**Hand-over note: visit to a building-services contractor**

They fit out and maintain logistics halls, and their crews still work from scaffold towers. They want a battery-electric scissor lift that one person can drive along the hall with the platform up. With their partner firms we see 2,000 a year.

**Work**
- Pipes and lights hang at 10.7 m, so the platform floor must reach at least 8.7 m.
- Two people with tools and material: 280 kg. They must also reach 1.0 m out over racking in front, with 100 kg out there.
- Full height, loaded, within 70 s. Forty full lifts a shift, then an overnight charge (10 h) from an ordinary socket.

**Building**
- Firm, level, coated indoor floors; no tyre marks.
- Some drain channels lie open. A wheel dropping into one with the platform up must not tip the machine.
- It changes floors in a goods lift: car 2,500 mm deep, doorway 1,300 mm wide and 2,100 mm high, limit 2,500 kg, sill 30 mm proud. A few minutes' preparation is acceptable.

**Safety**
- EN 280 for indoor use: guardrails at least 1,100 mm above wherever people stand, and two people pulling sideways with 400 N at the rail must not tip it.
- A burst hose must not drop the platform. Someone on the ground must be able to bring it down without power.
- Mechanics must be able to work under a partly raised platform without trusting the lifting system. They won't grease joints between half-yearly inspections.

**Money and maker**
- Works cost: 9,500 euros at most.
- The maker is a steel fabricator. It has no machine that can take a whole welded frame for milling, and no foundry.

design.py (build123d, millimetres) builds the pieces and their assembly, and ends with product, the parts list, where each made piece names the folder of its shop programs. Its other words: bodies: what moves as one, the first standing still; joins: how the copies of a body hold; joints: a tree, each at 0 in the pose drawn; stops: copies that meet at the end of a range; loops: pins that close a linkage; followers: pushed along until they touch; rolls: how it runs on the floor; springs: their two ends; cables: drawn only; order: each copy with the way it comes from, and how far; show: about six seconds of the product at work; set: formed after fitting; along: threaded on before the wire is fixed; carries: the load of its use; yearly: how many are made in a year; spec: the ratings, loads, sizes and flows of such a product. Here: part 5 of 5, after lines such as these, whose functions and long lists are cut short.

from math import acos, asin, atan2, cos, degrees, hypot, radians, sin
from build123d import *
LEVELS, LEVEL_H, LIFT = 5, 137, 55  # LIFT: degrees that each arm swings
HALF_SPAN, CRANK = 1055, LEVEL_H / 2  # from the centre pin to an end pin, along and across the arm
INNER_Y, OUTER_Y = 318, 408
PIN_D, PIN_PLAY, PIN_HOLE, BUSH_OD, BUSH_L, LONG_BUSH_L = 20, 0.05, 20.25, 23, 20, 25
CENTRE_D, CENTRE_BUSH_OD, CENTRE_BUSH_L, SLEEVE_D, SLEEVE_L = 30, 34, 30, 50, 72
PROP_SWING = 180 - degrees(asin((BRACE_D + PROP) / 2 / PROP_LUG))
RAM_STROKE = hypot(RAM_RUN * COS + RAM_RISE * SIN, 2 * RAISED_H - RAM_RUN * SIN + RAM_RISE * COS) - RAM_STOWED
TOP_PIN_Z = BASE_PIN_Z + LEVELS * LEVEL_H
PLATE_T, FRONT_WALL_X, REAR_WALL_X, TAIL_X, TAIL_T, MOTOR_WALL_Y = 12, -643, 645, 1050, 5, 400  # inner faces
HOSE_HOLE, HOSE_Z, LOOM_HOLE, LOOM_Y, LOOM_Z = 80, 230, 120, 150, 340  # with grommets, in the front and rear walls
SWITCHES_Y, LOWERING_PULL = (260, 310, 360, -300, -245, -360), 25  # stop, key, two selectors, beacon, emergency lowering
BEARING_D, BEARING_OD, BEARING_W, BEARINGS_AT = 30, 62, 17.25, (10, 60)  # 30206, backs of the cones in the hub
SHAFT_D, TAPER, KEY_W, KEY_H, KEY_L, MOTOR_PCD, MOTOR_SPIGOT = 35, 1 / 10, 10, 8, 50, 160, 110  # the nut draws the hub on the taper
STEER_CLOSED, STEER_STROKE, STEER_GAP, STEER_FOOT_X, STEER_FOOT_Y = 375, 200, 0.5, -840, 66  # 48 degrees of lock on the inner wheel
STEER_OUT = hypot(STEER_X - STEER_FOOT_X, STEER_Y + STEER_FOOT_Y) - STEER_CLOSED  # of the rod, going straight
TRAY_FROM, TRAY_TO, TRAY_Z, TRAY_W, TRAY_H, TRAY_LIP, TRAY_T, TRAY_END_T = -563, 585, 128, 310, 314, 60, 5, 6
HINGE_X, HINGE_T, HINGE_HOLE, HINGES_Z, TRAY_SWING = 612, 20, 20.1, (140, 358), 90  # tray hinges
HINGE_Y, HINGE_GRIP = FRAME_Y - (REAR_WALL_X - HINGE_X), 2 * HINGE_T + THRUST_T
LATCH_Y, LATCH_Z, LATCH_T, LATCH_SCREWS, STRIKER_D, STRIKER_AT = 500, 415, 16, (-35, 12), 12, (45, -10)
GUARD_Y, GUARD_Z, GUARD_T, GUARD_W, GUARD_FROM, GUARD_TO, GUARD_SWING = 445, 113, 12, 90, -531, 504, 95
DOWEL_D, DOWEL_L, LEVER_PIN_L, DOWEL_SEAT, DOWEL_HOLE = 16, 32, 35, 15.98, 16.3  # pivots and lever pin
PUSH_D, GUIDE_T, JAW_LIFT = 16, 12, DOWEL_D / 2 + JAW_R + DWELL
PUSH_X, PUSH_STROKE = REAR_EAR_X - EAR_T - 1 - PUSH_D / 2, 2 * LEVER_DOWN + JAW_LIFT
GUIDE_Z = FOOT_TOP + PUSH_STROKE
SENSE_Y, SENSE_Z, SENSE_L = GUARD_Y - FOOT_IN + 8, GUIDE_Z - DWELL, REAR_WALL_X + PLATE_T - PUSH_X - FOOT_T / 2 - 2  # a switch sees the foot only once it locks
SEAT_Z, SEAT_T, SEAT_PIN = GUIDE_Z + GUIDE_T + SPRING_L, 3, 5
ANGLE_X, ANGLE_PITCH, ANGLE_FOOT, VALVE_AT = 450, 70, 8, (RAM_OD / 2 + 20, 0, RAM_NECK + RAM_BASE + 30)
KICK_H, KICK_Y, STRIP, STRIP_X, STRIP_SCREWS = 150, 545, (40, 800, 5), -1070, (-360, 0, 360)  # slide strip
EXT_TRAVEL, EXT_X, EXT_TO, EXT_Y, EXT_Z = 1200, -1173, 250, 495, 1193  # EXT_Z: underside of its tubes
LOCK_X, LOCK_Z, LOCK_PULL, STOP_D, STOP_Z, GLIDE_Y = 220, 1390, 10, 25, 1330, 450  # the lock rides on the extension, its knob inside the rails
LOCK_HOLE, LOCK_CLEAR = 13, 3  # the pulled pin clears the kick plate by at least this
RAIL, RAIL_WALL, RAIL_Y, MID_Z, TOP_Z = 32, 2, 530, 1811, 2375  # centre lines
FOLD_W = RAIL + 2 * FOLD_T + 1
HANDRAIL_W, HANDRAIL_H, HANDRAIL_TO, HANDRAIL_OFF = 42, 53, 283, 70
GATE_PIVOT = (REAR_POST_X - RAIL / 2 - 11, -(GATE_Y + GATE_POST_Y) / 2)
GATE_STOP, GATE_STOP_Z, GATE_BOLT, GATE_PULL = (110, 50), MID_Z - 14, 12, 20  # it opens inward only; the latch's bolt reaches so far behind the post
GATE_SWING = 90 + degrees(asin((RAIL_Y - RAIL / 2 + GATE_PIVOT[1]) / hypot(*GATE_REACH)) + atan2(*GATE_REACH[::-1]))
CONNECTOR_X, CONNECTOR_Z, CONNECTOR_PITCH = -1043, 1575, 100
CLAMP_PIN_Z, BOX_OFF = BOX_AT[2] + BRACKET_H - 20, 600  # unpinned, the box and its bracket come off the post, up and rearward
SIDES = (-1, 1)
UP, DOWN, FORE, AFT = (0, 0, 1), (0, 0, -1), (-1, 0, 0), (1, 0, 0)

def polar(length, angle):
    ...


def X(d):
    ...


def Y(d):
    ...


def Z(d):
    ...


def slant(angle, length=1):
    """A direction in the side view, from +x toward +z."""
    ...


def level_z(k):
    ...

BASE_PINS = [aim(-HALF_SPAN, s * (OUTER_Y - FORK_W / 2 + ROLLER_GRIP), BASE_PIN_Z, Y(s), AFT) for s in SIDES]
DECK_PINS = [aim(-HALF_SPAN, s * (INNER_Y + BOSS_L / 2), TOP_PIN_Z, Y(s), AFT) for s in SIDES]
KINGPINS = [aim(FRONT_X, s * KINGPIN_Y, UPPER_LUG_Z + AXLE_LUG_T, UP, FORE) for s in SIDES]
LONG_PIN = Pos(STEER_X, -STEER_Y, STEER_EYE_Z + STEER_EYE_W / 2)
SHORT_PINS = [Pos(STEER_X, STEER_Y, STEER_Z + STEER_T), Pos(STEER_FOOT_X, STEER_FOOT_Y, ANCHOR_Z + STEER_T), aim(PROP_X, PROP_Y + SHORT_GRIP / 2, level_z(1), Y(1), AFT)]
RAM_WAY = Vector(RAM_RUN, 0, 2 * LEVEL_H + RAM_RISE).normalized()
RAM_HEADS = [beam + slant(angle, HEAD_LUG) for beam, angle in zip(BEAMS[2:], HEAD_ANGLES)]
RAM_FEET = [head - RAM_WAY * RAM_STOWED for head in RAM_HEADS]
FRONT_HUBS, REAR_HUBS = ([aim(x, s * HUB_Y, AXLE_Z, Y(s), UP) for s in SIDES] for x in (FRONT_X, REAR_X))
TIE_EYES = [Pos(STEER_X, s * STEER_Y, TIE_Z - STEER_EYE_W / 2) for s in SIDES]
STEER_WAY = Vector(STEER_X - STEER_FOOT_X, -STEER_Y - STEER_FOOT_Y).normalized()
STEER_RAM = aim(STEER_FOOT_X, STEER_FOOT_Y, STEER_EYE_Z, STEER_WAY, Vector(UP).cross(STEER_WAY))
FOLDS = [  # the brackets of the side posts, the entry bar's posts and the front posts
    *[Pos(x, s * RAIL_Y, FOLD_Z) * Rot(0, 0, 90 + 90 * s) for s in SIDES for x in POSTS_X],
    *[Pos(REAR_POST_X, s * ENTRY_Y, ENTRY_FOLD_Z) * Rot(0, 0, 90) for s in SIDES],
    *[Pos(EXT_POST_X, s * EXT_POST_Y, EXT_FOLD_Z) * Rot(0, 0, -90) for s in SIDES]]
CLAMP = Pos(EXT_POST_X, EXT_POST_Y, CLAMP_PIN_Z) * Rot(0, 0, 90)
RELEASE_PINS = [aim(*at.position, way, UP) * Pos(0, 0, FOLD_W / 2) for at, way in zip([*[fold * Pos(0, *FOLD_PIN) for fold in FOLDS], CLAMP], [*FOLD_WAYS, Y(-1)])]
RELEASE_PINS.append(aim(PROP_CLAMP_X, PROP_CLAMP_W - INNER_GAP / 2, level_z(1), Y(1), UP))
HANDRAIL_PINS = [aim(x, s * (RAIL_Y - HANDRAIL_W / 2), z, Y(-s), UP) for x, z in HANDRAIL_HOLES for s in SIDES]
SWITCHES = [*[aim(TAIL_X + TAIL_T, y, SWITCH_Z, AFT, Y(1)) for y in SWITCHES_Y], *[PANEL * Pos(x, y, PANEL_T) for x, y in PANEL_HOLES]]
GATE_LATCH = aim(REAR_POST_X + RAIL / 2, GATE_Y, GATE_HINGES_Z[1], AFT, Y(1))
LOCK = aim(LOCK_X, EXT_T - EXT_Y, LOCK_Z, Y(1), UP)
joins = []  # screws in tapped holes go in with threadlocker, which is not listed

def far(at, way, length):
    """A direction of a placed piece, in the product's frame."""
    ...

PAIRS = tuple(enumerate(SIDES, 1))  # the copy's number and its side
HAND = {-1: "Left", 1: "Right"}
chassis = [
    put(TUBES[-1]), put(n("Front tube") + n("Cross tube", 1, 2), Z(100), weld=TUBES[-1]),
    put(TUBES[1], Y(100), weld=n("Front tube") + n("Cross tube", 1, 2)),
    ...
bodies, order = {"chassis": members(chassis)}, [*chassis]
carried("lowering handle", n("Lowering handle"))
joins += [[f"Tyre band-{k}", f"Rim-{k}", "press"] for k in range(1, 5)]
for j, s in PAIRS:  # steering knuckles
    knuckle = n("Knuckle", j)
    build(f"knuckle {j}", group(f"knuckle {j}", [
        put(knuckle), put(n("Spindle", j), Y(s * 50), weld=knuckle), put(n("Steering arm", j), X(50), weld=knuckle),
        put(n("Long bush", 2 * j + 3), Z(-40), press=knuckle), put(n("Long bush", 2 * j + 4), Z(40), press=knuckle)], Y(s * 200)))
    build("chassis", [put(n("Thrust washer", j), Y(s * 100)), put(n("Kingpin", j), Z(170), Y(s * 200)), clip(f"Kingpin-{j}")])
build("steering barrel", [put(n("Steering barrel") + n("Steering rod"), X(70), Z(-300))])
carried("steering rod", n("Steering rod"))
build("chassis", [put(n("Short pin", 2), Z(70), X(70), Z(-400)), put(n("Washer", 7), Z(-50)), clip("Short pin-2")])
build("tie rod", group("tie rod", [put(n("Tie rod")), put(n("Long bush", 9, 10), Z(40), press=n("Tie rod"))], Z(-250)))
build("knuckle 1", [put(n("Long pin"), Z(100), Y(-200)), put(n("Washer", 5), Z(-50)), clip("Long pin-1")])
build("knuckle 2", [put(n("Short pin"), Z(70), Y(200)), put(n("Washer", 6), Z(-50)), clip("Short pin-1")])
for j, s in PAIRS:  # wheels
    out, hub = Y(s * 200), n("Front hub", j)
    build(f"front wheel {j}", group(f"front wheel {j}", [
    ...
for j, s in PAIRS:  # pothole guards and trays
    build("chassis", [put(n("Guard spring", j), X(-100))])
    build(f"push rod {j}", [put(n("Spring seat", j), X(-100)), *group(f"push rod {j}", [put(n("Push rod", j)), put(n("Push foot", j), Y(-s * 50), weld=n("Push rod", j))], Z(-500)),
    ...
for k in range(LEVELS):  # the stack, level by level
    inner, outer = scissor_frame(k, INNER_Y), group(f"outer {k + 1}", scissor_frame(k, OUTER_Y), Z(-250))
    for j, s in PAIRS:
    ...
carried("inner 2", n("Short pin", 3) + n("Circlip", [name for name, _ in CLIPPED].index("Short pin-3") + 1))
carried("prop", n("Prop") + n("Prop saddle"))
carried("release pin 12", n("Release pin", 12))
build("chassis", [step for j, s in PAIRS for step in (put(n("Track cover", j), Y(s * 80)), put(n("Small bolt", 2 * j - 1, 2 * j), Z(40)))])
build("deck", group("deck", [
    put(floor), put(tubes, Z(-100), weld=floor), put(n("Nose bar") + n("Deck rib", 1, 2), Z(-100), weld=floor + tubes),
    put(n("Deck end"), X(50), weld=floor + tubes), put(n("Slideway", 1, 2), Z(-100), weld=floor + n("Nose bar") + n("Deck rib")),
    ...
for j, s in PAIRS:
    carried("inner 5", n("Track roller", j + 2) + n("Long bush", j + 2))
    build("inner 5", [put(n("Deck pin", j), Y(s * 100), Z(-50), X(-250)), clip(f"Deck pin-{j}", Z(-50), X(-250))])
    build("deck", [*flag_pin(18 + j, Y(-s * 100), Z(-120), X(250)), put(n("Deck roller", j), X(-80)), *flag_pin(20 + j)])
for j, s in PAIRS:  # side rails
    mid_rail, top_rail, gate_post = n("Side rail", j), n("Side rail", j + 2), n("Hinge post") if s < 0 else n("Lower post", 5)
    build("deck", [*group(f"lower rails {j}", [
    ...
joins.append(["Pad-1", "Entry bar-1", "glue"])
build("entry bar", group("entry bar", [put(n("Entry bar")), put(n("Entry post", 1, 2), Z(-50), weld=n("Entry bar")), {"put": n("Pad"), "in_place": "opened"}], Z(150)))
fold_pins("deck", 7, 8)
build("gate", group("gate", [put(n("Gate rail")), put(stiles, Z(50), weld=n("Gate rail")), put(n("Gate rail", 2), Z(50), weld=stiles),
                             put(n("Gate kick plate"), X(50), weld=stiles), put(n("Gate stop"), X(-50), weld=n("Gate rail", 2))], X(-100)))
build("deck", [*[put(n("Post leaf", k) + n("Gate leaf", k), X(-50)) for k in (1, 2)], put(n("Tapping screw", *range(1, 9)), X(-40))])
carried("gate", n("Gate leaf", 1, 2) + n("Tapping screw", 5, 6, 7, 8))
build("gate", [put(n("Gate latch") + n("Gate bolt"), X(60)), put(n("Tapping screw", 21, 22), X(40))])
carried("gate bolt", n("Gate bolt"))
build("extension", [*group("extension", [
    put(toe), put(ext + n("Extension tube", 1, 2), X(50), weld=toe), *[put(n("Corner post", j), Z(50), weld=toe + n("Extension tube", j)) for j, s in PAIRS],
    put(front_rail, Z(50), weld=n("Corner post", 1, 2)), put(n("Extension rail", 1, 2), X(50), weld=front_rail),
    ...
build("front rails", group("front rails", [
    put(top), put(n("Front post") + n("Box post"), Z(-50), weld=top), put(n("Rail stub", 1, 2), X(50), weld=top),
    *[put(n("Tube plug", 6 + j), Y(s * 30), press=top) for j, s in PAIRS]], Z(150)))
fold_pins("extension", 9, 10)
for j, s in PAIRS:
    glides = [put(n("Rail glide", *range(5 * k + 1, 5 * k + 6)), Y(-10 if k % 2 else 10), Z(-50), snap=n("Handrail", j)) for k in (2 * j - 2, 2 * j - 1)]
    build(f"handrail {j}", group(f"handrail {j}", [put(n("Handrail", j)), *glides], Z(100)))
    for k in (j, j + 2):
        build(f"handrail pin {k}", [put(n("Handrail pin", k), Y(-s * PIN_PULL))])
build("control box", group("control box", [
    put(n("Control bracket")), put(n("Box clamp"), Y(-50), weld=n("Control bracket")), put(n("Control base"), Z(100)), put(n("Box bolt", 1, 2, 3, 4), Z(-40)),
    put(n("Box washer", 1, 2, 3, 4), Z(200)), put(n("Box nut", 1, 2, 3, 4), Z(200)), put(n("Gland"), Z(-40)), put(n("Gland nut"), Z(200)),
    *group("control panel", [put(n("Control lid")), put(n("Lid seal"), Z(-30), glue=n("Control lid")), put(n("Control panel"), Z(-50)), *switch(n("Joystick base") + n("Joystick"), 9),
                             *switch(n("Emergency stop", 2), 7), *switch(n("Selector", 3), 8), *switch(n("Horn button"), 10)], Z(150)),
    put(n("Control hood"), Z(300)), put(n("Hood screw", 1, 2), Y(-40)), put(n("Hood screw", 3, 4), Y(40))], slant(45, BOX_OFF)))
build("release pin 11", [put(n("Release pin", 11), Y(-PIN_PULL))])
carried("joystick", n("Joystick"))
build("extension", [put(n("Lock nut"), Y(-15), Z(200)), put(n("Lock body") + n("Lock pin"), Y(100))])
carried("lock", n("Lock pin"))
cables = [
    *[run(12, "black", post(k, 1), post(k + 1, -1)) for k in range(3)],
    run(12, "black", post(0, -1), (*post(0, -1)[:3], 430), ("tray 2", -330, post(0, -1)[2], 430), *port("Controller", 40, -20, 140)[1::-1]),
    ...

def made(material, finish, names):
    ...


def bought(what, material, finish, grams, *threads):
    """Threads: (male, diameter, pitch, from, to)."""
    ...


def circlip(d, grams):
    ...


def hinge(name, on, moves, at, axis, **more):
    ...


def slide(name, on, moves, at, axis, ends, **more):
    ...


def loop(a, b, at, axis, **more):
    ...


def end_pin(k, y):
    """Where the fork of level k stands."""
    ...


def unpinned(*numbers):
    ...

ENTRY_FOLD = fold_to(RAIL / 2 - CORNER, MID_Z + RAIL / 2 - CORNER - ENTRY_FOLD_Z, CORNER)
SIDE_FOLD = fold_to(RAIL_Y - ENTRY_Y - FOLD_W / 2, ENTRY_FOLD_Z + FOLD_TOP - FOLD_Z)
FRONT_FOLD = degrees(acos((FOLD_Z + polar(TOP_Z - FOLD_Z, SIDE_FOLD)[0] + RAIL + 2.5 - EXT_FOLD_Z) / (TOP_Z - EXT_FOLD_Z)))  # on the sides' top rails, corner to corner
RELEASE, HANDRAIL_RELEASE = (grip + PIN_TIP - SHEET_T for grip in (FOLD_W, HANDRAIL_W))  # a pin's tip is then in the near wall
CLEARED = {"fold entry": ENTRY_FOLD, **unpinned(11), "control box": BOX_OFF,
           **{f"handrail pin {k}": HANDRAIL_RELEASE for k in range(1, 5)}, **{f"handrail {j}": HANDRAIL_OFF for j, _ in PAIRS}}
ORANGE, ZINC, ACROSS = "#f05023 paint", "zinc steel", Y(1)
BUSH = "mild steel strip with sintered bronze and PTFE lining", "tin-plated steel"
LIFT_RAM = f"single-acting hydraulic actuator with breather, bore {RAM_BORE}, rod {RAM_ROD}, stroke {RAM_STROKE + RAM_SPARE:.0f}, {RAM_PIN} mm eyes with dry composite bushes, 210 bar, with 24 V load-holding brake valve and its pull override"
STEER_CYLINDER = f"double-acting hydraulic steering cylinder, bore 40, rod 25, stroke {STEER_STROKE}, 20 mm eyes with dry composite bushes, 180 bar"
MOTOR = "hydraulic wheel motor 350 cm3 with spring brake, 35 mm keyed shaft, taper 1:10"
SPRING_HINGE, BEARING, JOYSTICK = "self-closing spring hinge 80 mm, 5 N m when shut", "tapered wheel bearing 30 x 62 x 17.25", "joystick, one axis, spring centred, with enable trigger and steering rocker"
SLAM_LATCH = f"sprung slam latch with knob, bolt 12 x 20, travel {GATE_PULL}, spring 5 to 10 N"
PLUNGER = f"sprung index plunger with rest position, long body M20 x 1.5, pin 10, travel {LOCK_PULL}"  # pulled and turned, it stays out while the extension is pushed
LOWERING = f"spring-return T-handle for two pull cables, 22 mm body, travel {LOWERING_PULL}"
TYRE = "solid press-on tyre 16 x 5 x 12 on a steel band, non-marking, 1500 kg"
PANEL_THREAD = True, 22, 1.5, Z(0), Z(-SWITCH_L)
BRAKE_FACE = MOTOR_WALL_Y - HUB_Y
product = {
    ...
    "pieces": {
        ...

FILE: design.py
        **made("mild steel S235", ORANGE,
               "Hose guide, Prop saddle, Prop clamp, Boss pad, Hold-down, Track, Track block, Track cover, Axle web, Front wall, Wing, Rear wall, Tail plate, Weight bar, Counterweight, "
               "Ladder stile, Ladder step, Rim, Wheel disc, Front hub, Hydraulic tray, Battery tray, Striker, Push guide, "
               "Deck end, Deck ear, Floor, Kick plate, Rear kick plate, Cable guard, Roller cheek, Tail fork, Extension deck, Toe board, "
               "Bar rest, Retainer, Handrail, Gate kick plate, Gate stop, Book plate, Connector plate"),
        **made("structural steel S355", ZINC, "Flag, Push rod, Push foot, Fork spacer"),
        # the pins' bar comes quenched and tempered, yield 750 MPa or more; the grade is named without that state
        **made("alloy steel 42CrMo4", ZINC, "End pin, Centre pin, Ram pin, Base pin, Deck pin, Kingpin, Long pin, Short pin, Hinge pin"),
        **made("steel C45", ZINC, "Track roller"),
        **made("mild steel S235", ZINC, "Centre washer, Keeper, Travel stop, Control panel, Control lid"),
        **made("acetal (POM)", "white plastic", "Deck roller, Tail roller, Slide strip"),
        **made("ASA", "#f05023 plastic", "Control base, Control hood"),
        **made("spring steel", "blackened steel", "Guard spring"),

        **{name: {"bought": size} for name, size in {
            "Tail pin": "ISO2338 10x40", "Weight bolt": "ISO4017 M12x80", "Motor bolt": "ISO4017 M12x35", "Pump bolt": "ISO4017 M8x20",
            "Hold-down bolt": "ISO4017 M8x12", "Retainer washer": "ISO7089 M6", "Short bolt": "ISO4017 M8x20", "Small bolt": "ISO4017 M6x16", "Strip screw": "ISO10642 M4x16", "Washer": "ISO7089 M20",
            "Tappet bolt": "ISO4017 M8x20", "Jam nut": "ISO4035 M8", "Strip nut": "ISO10511 M4", "Box bolt": "ISO4017 M6x20", "Box washer": "ISO7089 M6",
            "Spring seat": "ISO7089 M16", "Wheel nut": "ISO10511 M20x1.5", "Rail nut": "ISO7040 M8", "Box nut": "ISO7040 M6", "Clip nut": "ISO7040 M6", "Lock nut": "ISO4035 M20x1.5",
            "Tapping screw": "TAPPING 5.5x13", "Hood screw": "TAPPING 5.5x19"}.items()},
        "End bush": bought("wrapped composite bush 20 x 23 x 20", *BUSH, 15),
        "Long bush": bought("wrapped composite bush 20 x 23 x 25", *BUSH, 19),
        "Centre bush": bought("wrapped composite bush 30 x 34 x 30", *BUSH, 45),
        "Peg": bought("slotted spring pin 8 x 12", "spring steel", "blackened steel", 3),
        "Seat pin": bought("slotted spring pin 5 x 28", "spring steel", "blackened steel", 3),
        "Centre shim": bought("nylon thrust washer 30.5 x 50 x 1.5", "pa6", "white plastic", 2),
        "Thrust washer": bought("bronze thrust washer 20 x 38 x 2.5", "bronze", "bronze", 18),
        "Circlip": circlip(PIN_D, 1.3),
        "Centre circlip": circlip(CENTRE_D, 3.2),
        **{name: bought(f"ball detent pin 8 mm, grip {grip}, with pull ring", "stainless steel 304", "stainless steel", 25)
           for name, grip in (("Release pin", FOLD_W), ("Handrail pin", HANDRAIL_W))},
        "Lock body": bought(PLUNGER, "steel", ZINC, 100, (True, 20, 1.5, Z(0), Z(EXT_Y - KICK_Y + LOCK_CLEAR))),
        "Lock pin": bought(PLUNGER, "steel", "black plastic", 55),
        **{name: bought(f"hardened dowel pin ISO 8735 {DOWEL_D} x {length}, tapped for pulling", "steel, hardened", "ground steel", 50)
           for name, length in (("Guard pivot", DOWEL_L), ("Lever pin", LEVER_PIN_L))},
        "Rail bolt": bought("hexagon bolt ISO 4014 M8 x 60, 8.8, plain shank 38", "steel", ZINC, 28, (True, 8, 1.25, Z(-38), Z(-60))),
        "Castle nut": bought("castle nut DIN 935 M20 x 1.5", "steel", ZINC, 70, (False, 20, 1.5, Z(0), Z(22))),
        "Split pin": {**bought("split pin 4 x 40, its legs opened after fitting", "mild steel", ZINC, 4), "set": True},
        "Key": bought("round-ended shaft key 10 x 8 x 50", "steel C45", "steel", 30),
        "Stack pad": bought("push-in polyurethane buffer 30 x 12, 90 Shore A, 10 mm hole", "polyurethane", "black rubber", 11),
        "Bumper": bought("polyurethane buffer 50 x 35, 90 Shore A, with M10 stud", "polyurethane", "black rubber", 110, (True, 10, 1.5, Z(0), Z(-10))),
        "Tyre": bought(TYRE, "rubber", "light grey rubber", 7500),
        "Tyre band": bought(TYRE, "steel", "black paint", 3650),
        "Hub seal": bought("NBR hub lip seal 40 x 62 x 7", "rubber", "black rubber", 27),
        "Bearing cup": bought(BEARING, "bearing steel 100Cr6", "ground steel", 76),
        "Bearing cone": bought(BEARING, "bearing steel 100Cr6", "ground steel", 154),
        "Hub cap": bought("NBR hub dust cap for a 62 mm bore", "rubber", "black rubber", 25),
        "Wheel motor": bought(MOTOR, "cast iron", "black paint", 22000,
                              *[(False, 12, 1.75, (*at, BRAKE_FACE), (*at, BRAKE_FACE - 28)) for at in (polar(MOTOR_PCD / 2, a) for a in range(45, 360, 90))]),
        "Motor shaft": bought(MOTOR, "steel", "steel", 950, (True, 20, 1.5, Z(BEARINGS_AT[1] + 1), Z(BEARINGS_AT[1] + 30))),
        "Lift barrel": bought(LIFT_RAM, "steel", ORANGE, 28000, (False, 14, 1.5, *[(VALVE_AT[0], y, VALVE_AT[2]) for y in (30, 16)])),
        "Lift rod": bought(LIFT_RAM, "steel, hard chromed", "chrome", 29000),
        "Steering barrel": bought(STEER_CYLINDER, "steel", "black paint", 2600),
        "Steering rod": bought(STEER_CYLINDER, "steel, hard chromed", "chrome", 1650),
        **{f"{HAND[s]} latch case": bought(f"spring latch with ball knob, {HAND[s].lower()} hand", "steel", ZINC, 350,
                                           *[(False, 8, 1.25, (-s * 10, z, 0), (-s * 10, z, LATCH_T)) for z in LATCH_SCREWS]) for s in SIDES},
        **{f"{HAND[s]} latch hook": bought(f"spring latch with ball knob, {HAND[s].lower()} hand", "steel", ZINC, 170) for s in SIDES},
        "Power unit": bought("hydraulic power unit 24 V 3 kW, pump 4.5 cm3, 20 l tank with filter, 210 bar", "steel", "black paint", 48000),
        "Valve block": bought("solenoid valve block 24 V for lift, drive and steering, with hand pump for brake release, counterbalance valve and reliefs: "
                              "drive 210, lift 138, steering 90 bar", "steel", "aluminium", 9000),
        "Controller": bought("lift and motor controller 24 V 275 A, IP65, with contactor, 15 A control fuse, tilt sensor and overload cut-out", "steel", "black paint", 3500),
        "Charger": bought("battery charger 24 V 27 A, IP66, with fused mains inlet and earthed case", "steel", "aluminium", 4000),
        "Pressure sensor": bought("pressure transducer 210 bar, M14 x 1.5, 24 V, IP67", "stainless steel 304", "stainless steel", 80, (True, 14, 1.5, Z(0), Z(-12))),
        "Angle sensor": bought("two-channel inclinometer 0 to 90 degrees, 24 V, IP67", "pa6", "black plastic", 80),
        "Guard switch": bought("inductive proximity switch M12 x 1 with collar, range 4 mm, 24 V, IP67", "brass", "nickel", 50, (True, 12, 1, Z(0), Z(-SENSE_L))),
        "Isolator": bought("one-piece battery isolator switch 24 V 300 A, flange mount, lockable, IP67", "pa6", "red plastic", 250),
        "Beacon": bought("flashing amber beacon with horn and motion alarm, 22 mm body, 24 V 3 W, IP65", "PC", "#ffa000 plastic", 80, PANEL_THREAD),
        "Horn button": bought("one-piece push button, 22 mm body, 24 V 10 A", "pa6", "black plastic", 20, PANEL_THREAD),
        "Lowering body": bought(LOWERING, "steel", ZINC, 120, PANEL_THREAD),
        "Lowering handle": bought(LOWERING, "steel", "red plastic", 70),
        "Battery": bought("deep-cycle lead battery GC2, 6 V 225 Ah, with terminal boots", "PP", "black plastic", 29000),
        "Fuse": bought("battery terminal fuse 300 A with post clamp and boot", "pa6", "red plastic", 120),
        "Emergency stop": bought("one-piece emergency stop switch, 22 mm body, 40 mm head, 24 V 10 A", "pa6", "red plastic", 28, PANEL_THREAD),
        "Key switch": bought("one-piece key switch, 22 mm body, 3 positions, 24 V 10 A", "pa6", "black plastic", 36, PANEL_THREAD),
        "Selector": bought("one-piece selector switch, 22 mm body, 3 positions, 24 V 10 A", "pa6", "black plastic", 25, PANEL_THREAD),
        "Joystick base": bought(JOYSTICK, "pa6", "black plastic", 150, PANEL_THREAD),
        "Joystick": bought(JOYSTICK, "pa6", "black plastic", 120),
        "Switch nut": bought("lock nut M22 x 1.5", "pa6", "black plastic", 3, (False, 22, 1.5, Z(0), Z(6))),
        "Gland": bought("cable gland M20 x 1.5", "pa6", "black plastic", 12, (True, 20, 1.5, Z(0), Z(-12))),
        "Gland nut": bought("gland lock nut M20 x 1.5", "pa6", "black plastic", 3, (False, 20, 1.5, Z(0), Z(6))),
        "Front grommet": bought(f"EPDM edge grommet for a {HOSE_HOLE} mm hole in {PLATE_T} mm plate", "rubber", "black rubber", 35),
        "Rear grommet": bought(f"EPDM edge grommet for a {LOOM_HOLE} mm hole in {PLATE_T} mm plate", "rubber", "black rubber", 50),
        "Connector": bought("heavy-duty connector, 16 poles", "aluminium", "grey paint", 600,
                            *[(False, 6, 1, (0, s * CONNECTOR_PITCH / 2, 0), (0, s * CONNECTOR_PITCH / 2, 14)) for s in SIDES]),
        "Book box": bought("weatherproof manual holder 340 x 265 x 50", "PP", "black plastic", 600),
        "Post leaf": bought(SPRING_HINGE, "steel", ZINC, 130),
        "Gate leaf": bought(SPRING_HINGE, "steel", ZINC, 100),
        "Gate latch": bought(SLAM_LATCH, "steel", ZINC, 180),
        "Gate bolt": bought(SLAM_LATCH, "steel", ZINC, 130),
        "Pad": bought("slit foam rail pad 62 x 630", "foam", "black foam", 90),
        "Tread": bought("self-adhesive anti-slip grit tread 150 x 810", "PVC", "black plastic", 110),
        "Lid seal": bought("self-adhesive closed-cell EPDM foam strip 3 x 3", "foam", "black foam", 2),
        "Lead clip": bought("plastic-coated steel cable clip for a 12 mm lead, M6", "steel", ZINC, 12),
        "Tube plug": bought("tube end plug for tube 32 x 32 x 1-2.5", "polyethylene", "black plastic", 5),
        "Side glide": bought("nylon push-in glide 18 x 4.5, 8 mm hole", "pa6", "white plastic", 2),
        "Floor glide": bought("nylon push-in glide 18 x 7, 8 mm hole", "pa6", "white plastic", 2),
        "Rail glide": bought("nylon push-in glide 14 x 1.5, 6 mm hole", "pa6", "white plastic", 1)},

    "bodies": bodies,
    "joins": joins,
    "joints": [
        hinge("lift", "chassis", "inner 1", end_pin(0, INNER_Y), ACROSS),
        *[hinge(f"end {k + 1}", f"inner {k}", f"inner {k + 1}", end_pin(k, INNER_Y), ACROSS) for k in range(1, LEVELS)],
        *[hinge(f"centre {k + 1}", f"inner {k + 1}", f"outer {k + 1}", (0, 0, level_z(k)), ACROSS) for k in range(LEVELS)],
        hinge("deck pivot", f"outer {LEVELS}", "deck", (HALF_SPAN, 0, TOP_PIN_Z), ACROSS),
        *[joint for m, at in enumerate(RAM_FEET, 1) for joint in (
            hinge(f"ram foot {m}", f"inner {2 * m - 1}", f"barrel {m}", at, ACROSS),
            slide(f"ram {m}", f"barrel {m}", f"rod {m}", at, RAM_WAY, [0, RAM_STROKE], holds_by=[f"Lift barrel-{m}", f"Lift rod-{m}"]))],
        slide("extend", "deck", "extension", (EXT_X, 0, EXT_Z), FORE, [0, EXT_TRAVEL], after={"lock": LOCK_PULL}, holds_by=["Lock pin-1", "Kick plate-1"]),
        slide("lock", "extension", "lock", LOCK.position, Y(1), [0, LOCK_PULL], holds_by=["Lock body-1", "Lock pin-1"]),
        hinge("gate", "deck", "gate", (*GATE_PIVOT, MID_Z), UP, range=[0, GATE_SWING], after={"gate bolt": GATE_PULL}, holds_by=["Gate bolt-1", "Lower post-5"]),
        slide("gate bolt", "gate", "gate bolt", GATE_LATCH.position, Y(-1), [0, GATE_PULL], holds_by=["Gate latch-1", "Gate bolt-1"]),
        hinge("joystick", "control box", "joystick", (SWITCHES[8] * Pos(0, 0, 20)).position, ACROSS, range=[-25, 25], holds_by=["Joystick base-1", "Joystick-1"]),
        *[slide(f"release pin {k}", body, f"release pin {k}", at.position, far(at, UP, 1), [0, RELEASE], comes_out=True)
          for k, (at, body) in enumerate(zip(RELEASE_PINS, ["deck"] * 8 + ["extension"] * 2 + ["control box", "inner 2"]), 1)],
        hinge("prop", "inner 2", "prop", SHORT_PINS[2].position, Y(-1), range=[0, PROP_SWING], after={"ram 1": RAM_STROKE, **unpinned(12)}, holds_by=["Release pin-12", "Prop-1"]),
        slide("emergency lowering", "chassis", "lowering handle", SWITCHES[5].position, AFT, [0, LOWERING_PULL], holds_by=["Lowering body-1", "Lowering handle-1"]),
        slide("control box", "extension", "control box", CLAMP.position, slant(45), [0, BOX_OFF], comes_out=True, after=unpinned(11), holds_by=["Release pin-11", "Box post-1"]),
        hinge("fold entry", "deck", "entry bar", FOLDS[6].position, Y(-1), range=[0, ENTRY_FOLD], after=unpinned(7, 8), holds_by=["Release pin-7", "Entry post-1"]),
        hinge("fold front", "extension", "front rails", FOLDS[8].position, ACROSS, range=[0, FRONT_FOLD], holds_by=["Release pin-9", "Front post-1"],
              after={**unpinned(*range(1, 11)), **CLEARED, "fold side 1": SIDE_FOLD, "fold side 2": SIDE_FOLD}),
        slide("steer", "steering barrel", "steering rod", STEER_RAM.position, STEER_WAY, [-STEER_OUT, STEER_STROKE - STEER_OUT]),
        hinge("steering foot", "chassis", "steering barrel", STEER_RAM.position, UP),
        hinge("tie rod", "knuckle 1", "tie rod", TIE_EYES[0].position, UP),
        *[joint for j, s in PAIRS for joint in (
            *[slide(f"handrail pin {k}", f"handrail {j}", f"handrail pin {k}", HANDRAIL_PINS[k - 1].position, Y(-s), [0, HANDRAIL_RELEASE], comes_out=True) for k in (j, j + 2)],
            slide(f"handrail {j}", "extension", f"handrail {j}", HANDRAIL_PINS[j - 1].position, UP, [0, HANDRAIL_OFF], comes_out=True,
                  after={f"handrail pin {k}": HANDRAIL_RELEASE for k in (j, j + 2)}, holds_by=[f"Handrail pin-{j}", f"Rail stub-{j}"]),
            hinge(f"fold side {j}", "deck", f"side rails {j}", FOLDS[3 * j - 3].position, X(s), range=[0, SIDE_FOLD], after={**unpinned(*range(1, 9)), **CLEARED},
                  holds_by=[f"Release pin-{3 * j}", f"Upper post-{3 * j}"]),
            hinge(f"kingpin {j}", "chassis", f"knuckle {j}", KINGPINS[j - 1].position, UP),
            hinge(f"front wheel {j}", f"knuckle {j}", f"front wheel {j}", FRONT_HUBS[j - 1].position, ACROSS),
            hinge(f"rear wheel {j}", "chassis", f"rear wheel {j}", REAR_HUBS[j - 1].position, ACROSS),
            hinge(f"tray {j}", "chassis", f"tray {j}", (HINGE_X, s * HINGE_Y, TRAY_Z), Z(-s), range=[0, TRAY_SWING], after={f"latch {j}": 20},
                  holds_by=[f"{HAND[s]} latch hook-1", f"Striker-{j}"]),
            hinge(f"latch {j}", f"tray {j}", f"latch {j}", (TRAY_FROM, s * LATCH_Y, LATCH_Z - 4), X(-s), range=[0, 20], holds_by=[f"{HAND[s]} latch case-1", f"{HAND[s]} latch hook-1"]),
            slide(f"push rod {j}", "chassis", f"push rod {j}", (PUSH_X, s * OUTER_Y, GUIDE_Z), UP, [0, PUSH_STROKE]),
            hinge(f"guard {j}", "chassis", f"guard {j}", (0, s * GUARD_Y, GUARD_Z), X(-s), range=[0, GUARD_SWING]))]],
    "loops": [
        loop("chassis", "outer 1", BASE_PINS[0].position, ACROSS, type="slot", along=list(AFT)),
        *[loop(f"outer {k}", f"outer {k + 1}", end_pin(k, OUTER_Y), ACROSS) for k in range(1, LEVELS)],
        *[loop(f"rod {m}", f"inner {2 * m + 1}", at, ACROSS) for m, at in enumerate(RAM_HEADS, 1)],
        loop("deck", f"inner {LEVELS}", DECK_PINS[0].position, ACROSS, type="slot", along=list(AFT)),
        loop("steering rod", "knuckle 1", LONG_PIN.position, UP), loop("tie rod", "knuckle 2", TIE_EYES[1].position, UP)],
    "followers": [*[{"joint": f"push rod {j}", "between": [f"Tappet bolt-{j}", f"Arm-{j}"], "toward": 1} for j, s in PAIRS],
                  *[{"joint": f"guard {j}", "between": [f"Lever pin-{j}", f"Push rod-{j}"], "toward": 1} for j, s in PAIRS]],
    "springs": [{"copy": f"Guard spring-{j}", "from": ["chassis", [PUSH_X, s * OUTER_Y, GUIDE_Z + GUIDE_T]],
                 "to": [f"push rod {j}", [PUSH_X, s * OUTER_Y, SEAT_Z]]} for j, s in PAIRS],
    "stops": [{"joint": joint, "at": at, "between": [a, b]} for joint, at, a, b in (
        ("ram 1", 0, "Base arm-1", "Bumper-1"), ("ram 1", RAM_STROKE, "Lift rod-1", "Lift barrel-1"),
        ("extend", 0, "Travel stop-1", "Socket-1"), ("extend", EXT_TRAVEL, "Travel stop-3", "Socket-1"),
        ("gate", 0, "Gate stop-1", "Lower post-5"), ("gate", GATE_SWING, "Gate stop-1", "Side rail-1"),
        ("fold entry", ENTRY_FOLD, "Entry post-2", "Short rail-2"), ("fold front", FRONT_FOLD, "Front top rail-1", "Side rail-3"),
        ("handrail 1", 0, "Handrail-1", "Rail stub-1"), ("handrail 2", 0, "Handrail-2", "Rail stub-2"),
        ("fold side 1", SIDE_FOLD, "Upper post-3", "Entry bracket-1"), ("fold side 2", SIDE_FOLD, "Upper post-6", "Entry bracket-2"),
        *[(f"guard {j}", GUARD_SWING, f"Lever pin-{j}", f"Foot guide-{j}") for j, s in PAIRS],
        ("prop", 0, "Prop-1", "Prop clamp-1"), ("prop", PROP_SWING, "Prop-1", "Brace-1"),
        ("tray 1", TRAY_SWING, "Hydraulic tray-1", "Rear wall-1"), ("tray 2", TRAY_SWING, "Battery tray-1", "Rear wall-1"))],
    "rolls": {"along": list(FORE), "wheels": [[f"{axle} wheel {j}", f"Tyre-{j + k}"] for axle, k in (("front", 0), ("rear", 2)) for j, s in PAIRS]},
    "cables": cables,
    "order": order,
    "show": [{"move": move, "seconds": seconds} for move, seconds in (
        ({"roll": 600}, 0.7), ({"steer": 60}, 0.3), ({"steer": 0}, 0.3), ({"joystick": -20}, 0.1), ({"ram 1": RAM_STROKE}, 1.8), ({"joystick": 0, "lock": LOCK_PULL}, 0.2),
        ({"extend": EXT_TRAVEL}, 0.7), ({"extend": 0}, 0.6), ({"joystick": 20, "lock": 0}, 0.2), ({"ram 1": 0}, 1.3), ({"joystick": 0}, 0.1))],
    "carries": [{"on": ["Floor-1"], "newtons": 2030}, {"on": ["Extension deck-1"], "newtons": 1110}],
    "spec": {"volts": 24, "watts": 3000, "size": [2380, 1160, 2400], "grams": 2250000,
             "work": [{"drive": "ram 1", "by": "fluid", "out": "lift", "travel": LIFT}],
             "loads": [{"on": "Side rail-3", "newtons": 500, "way": list(Y(-1))}]},
}
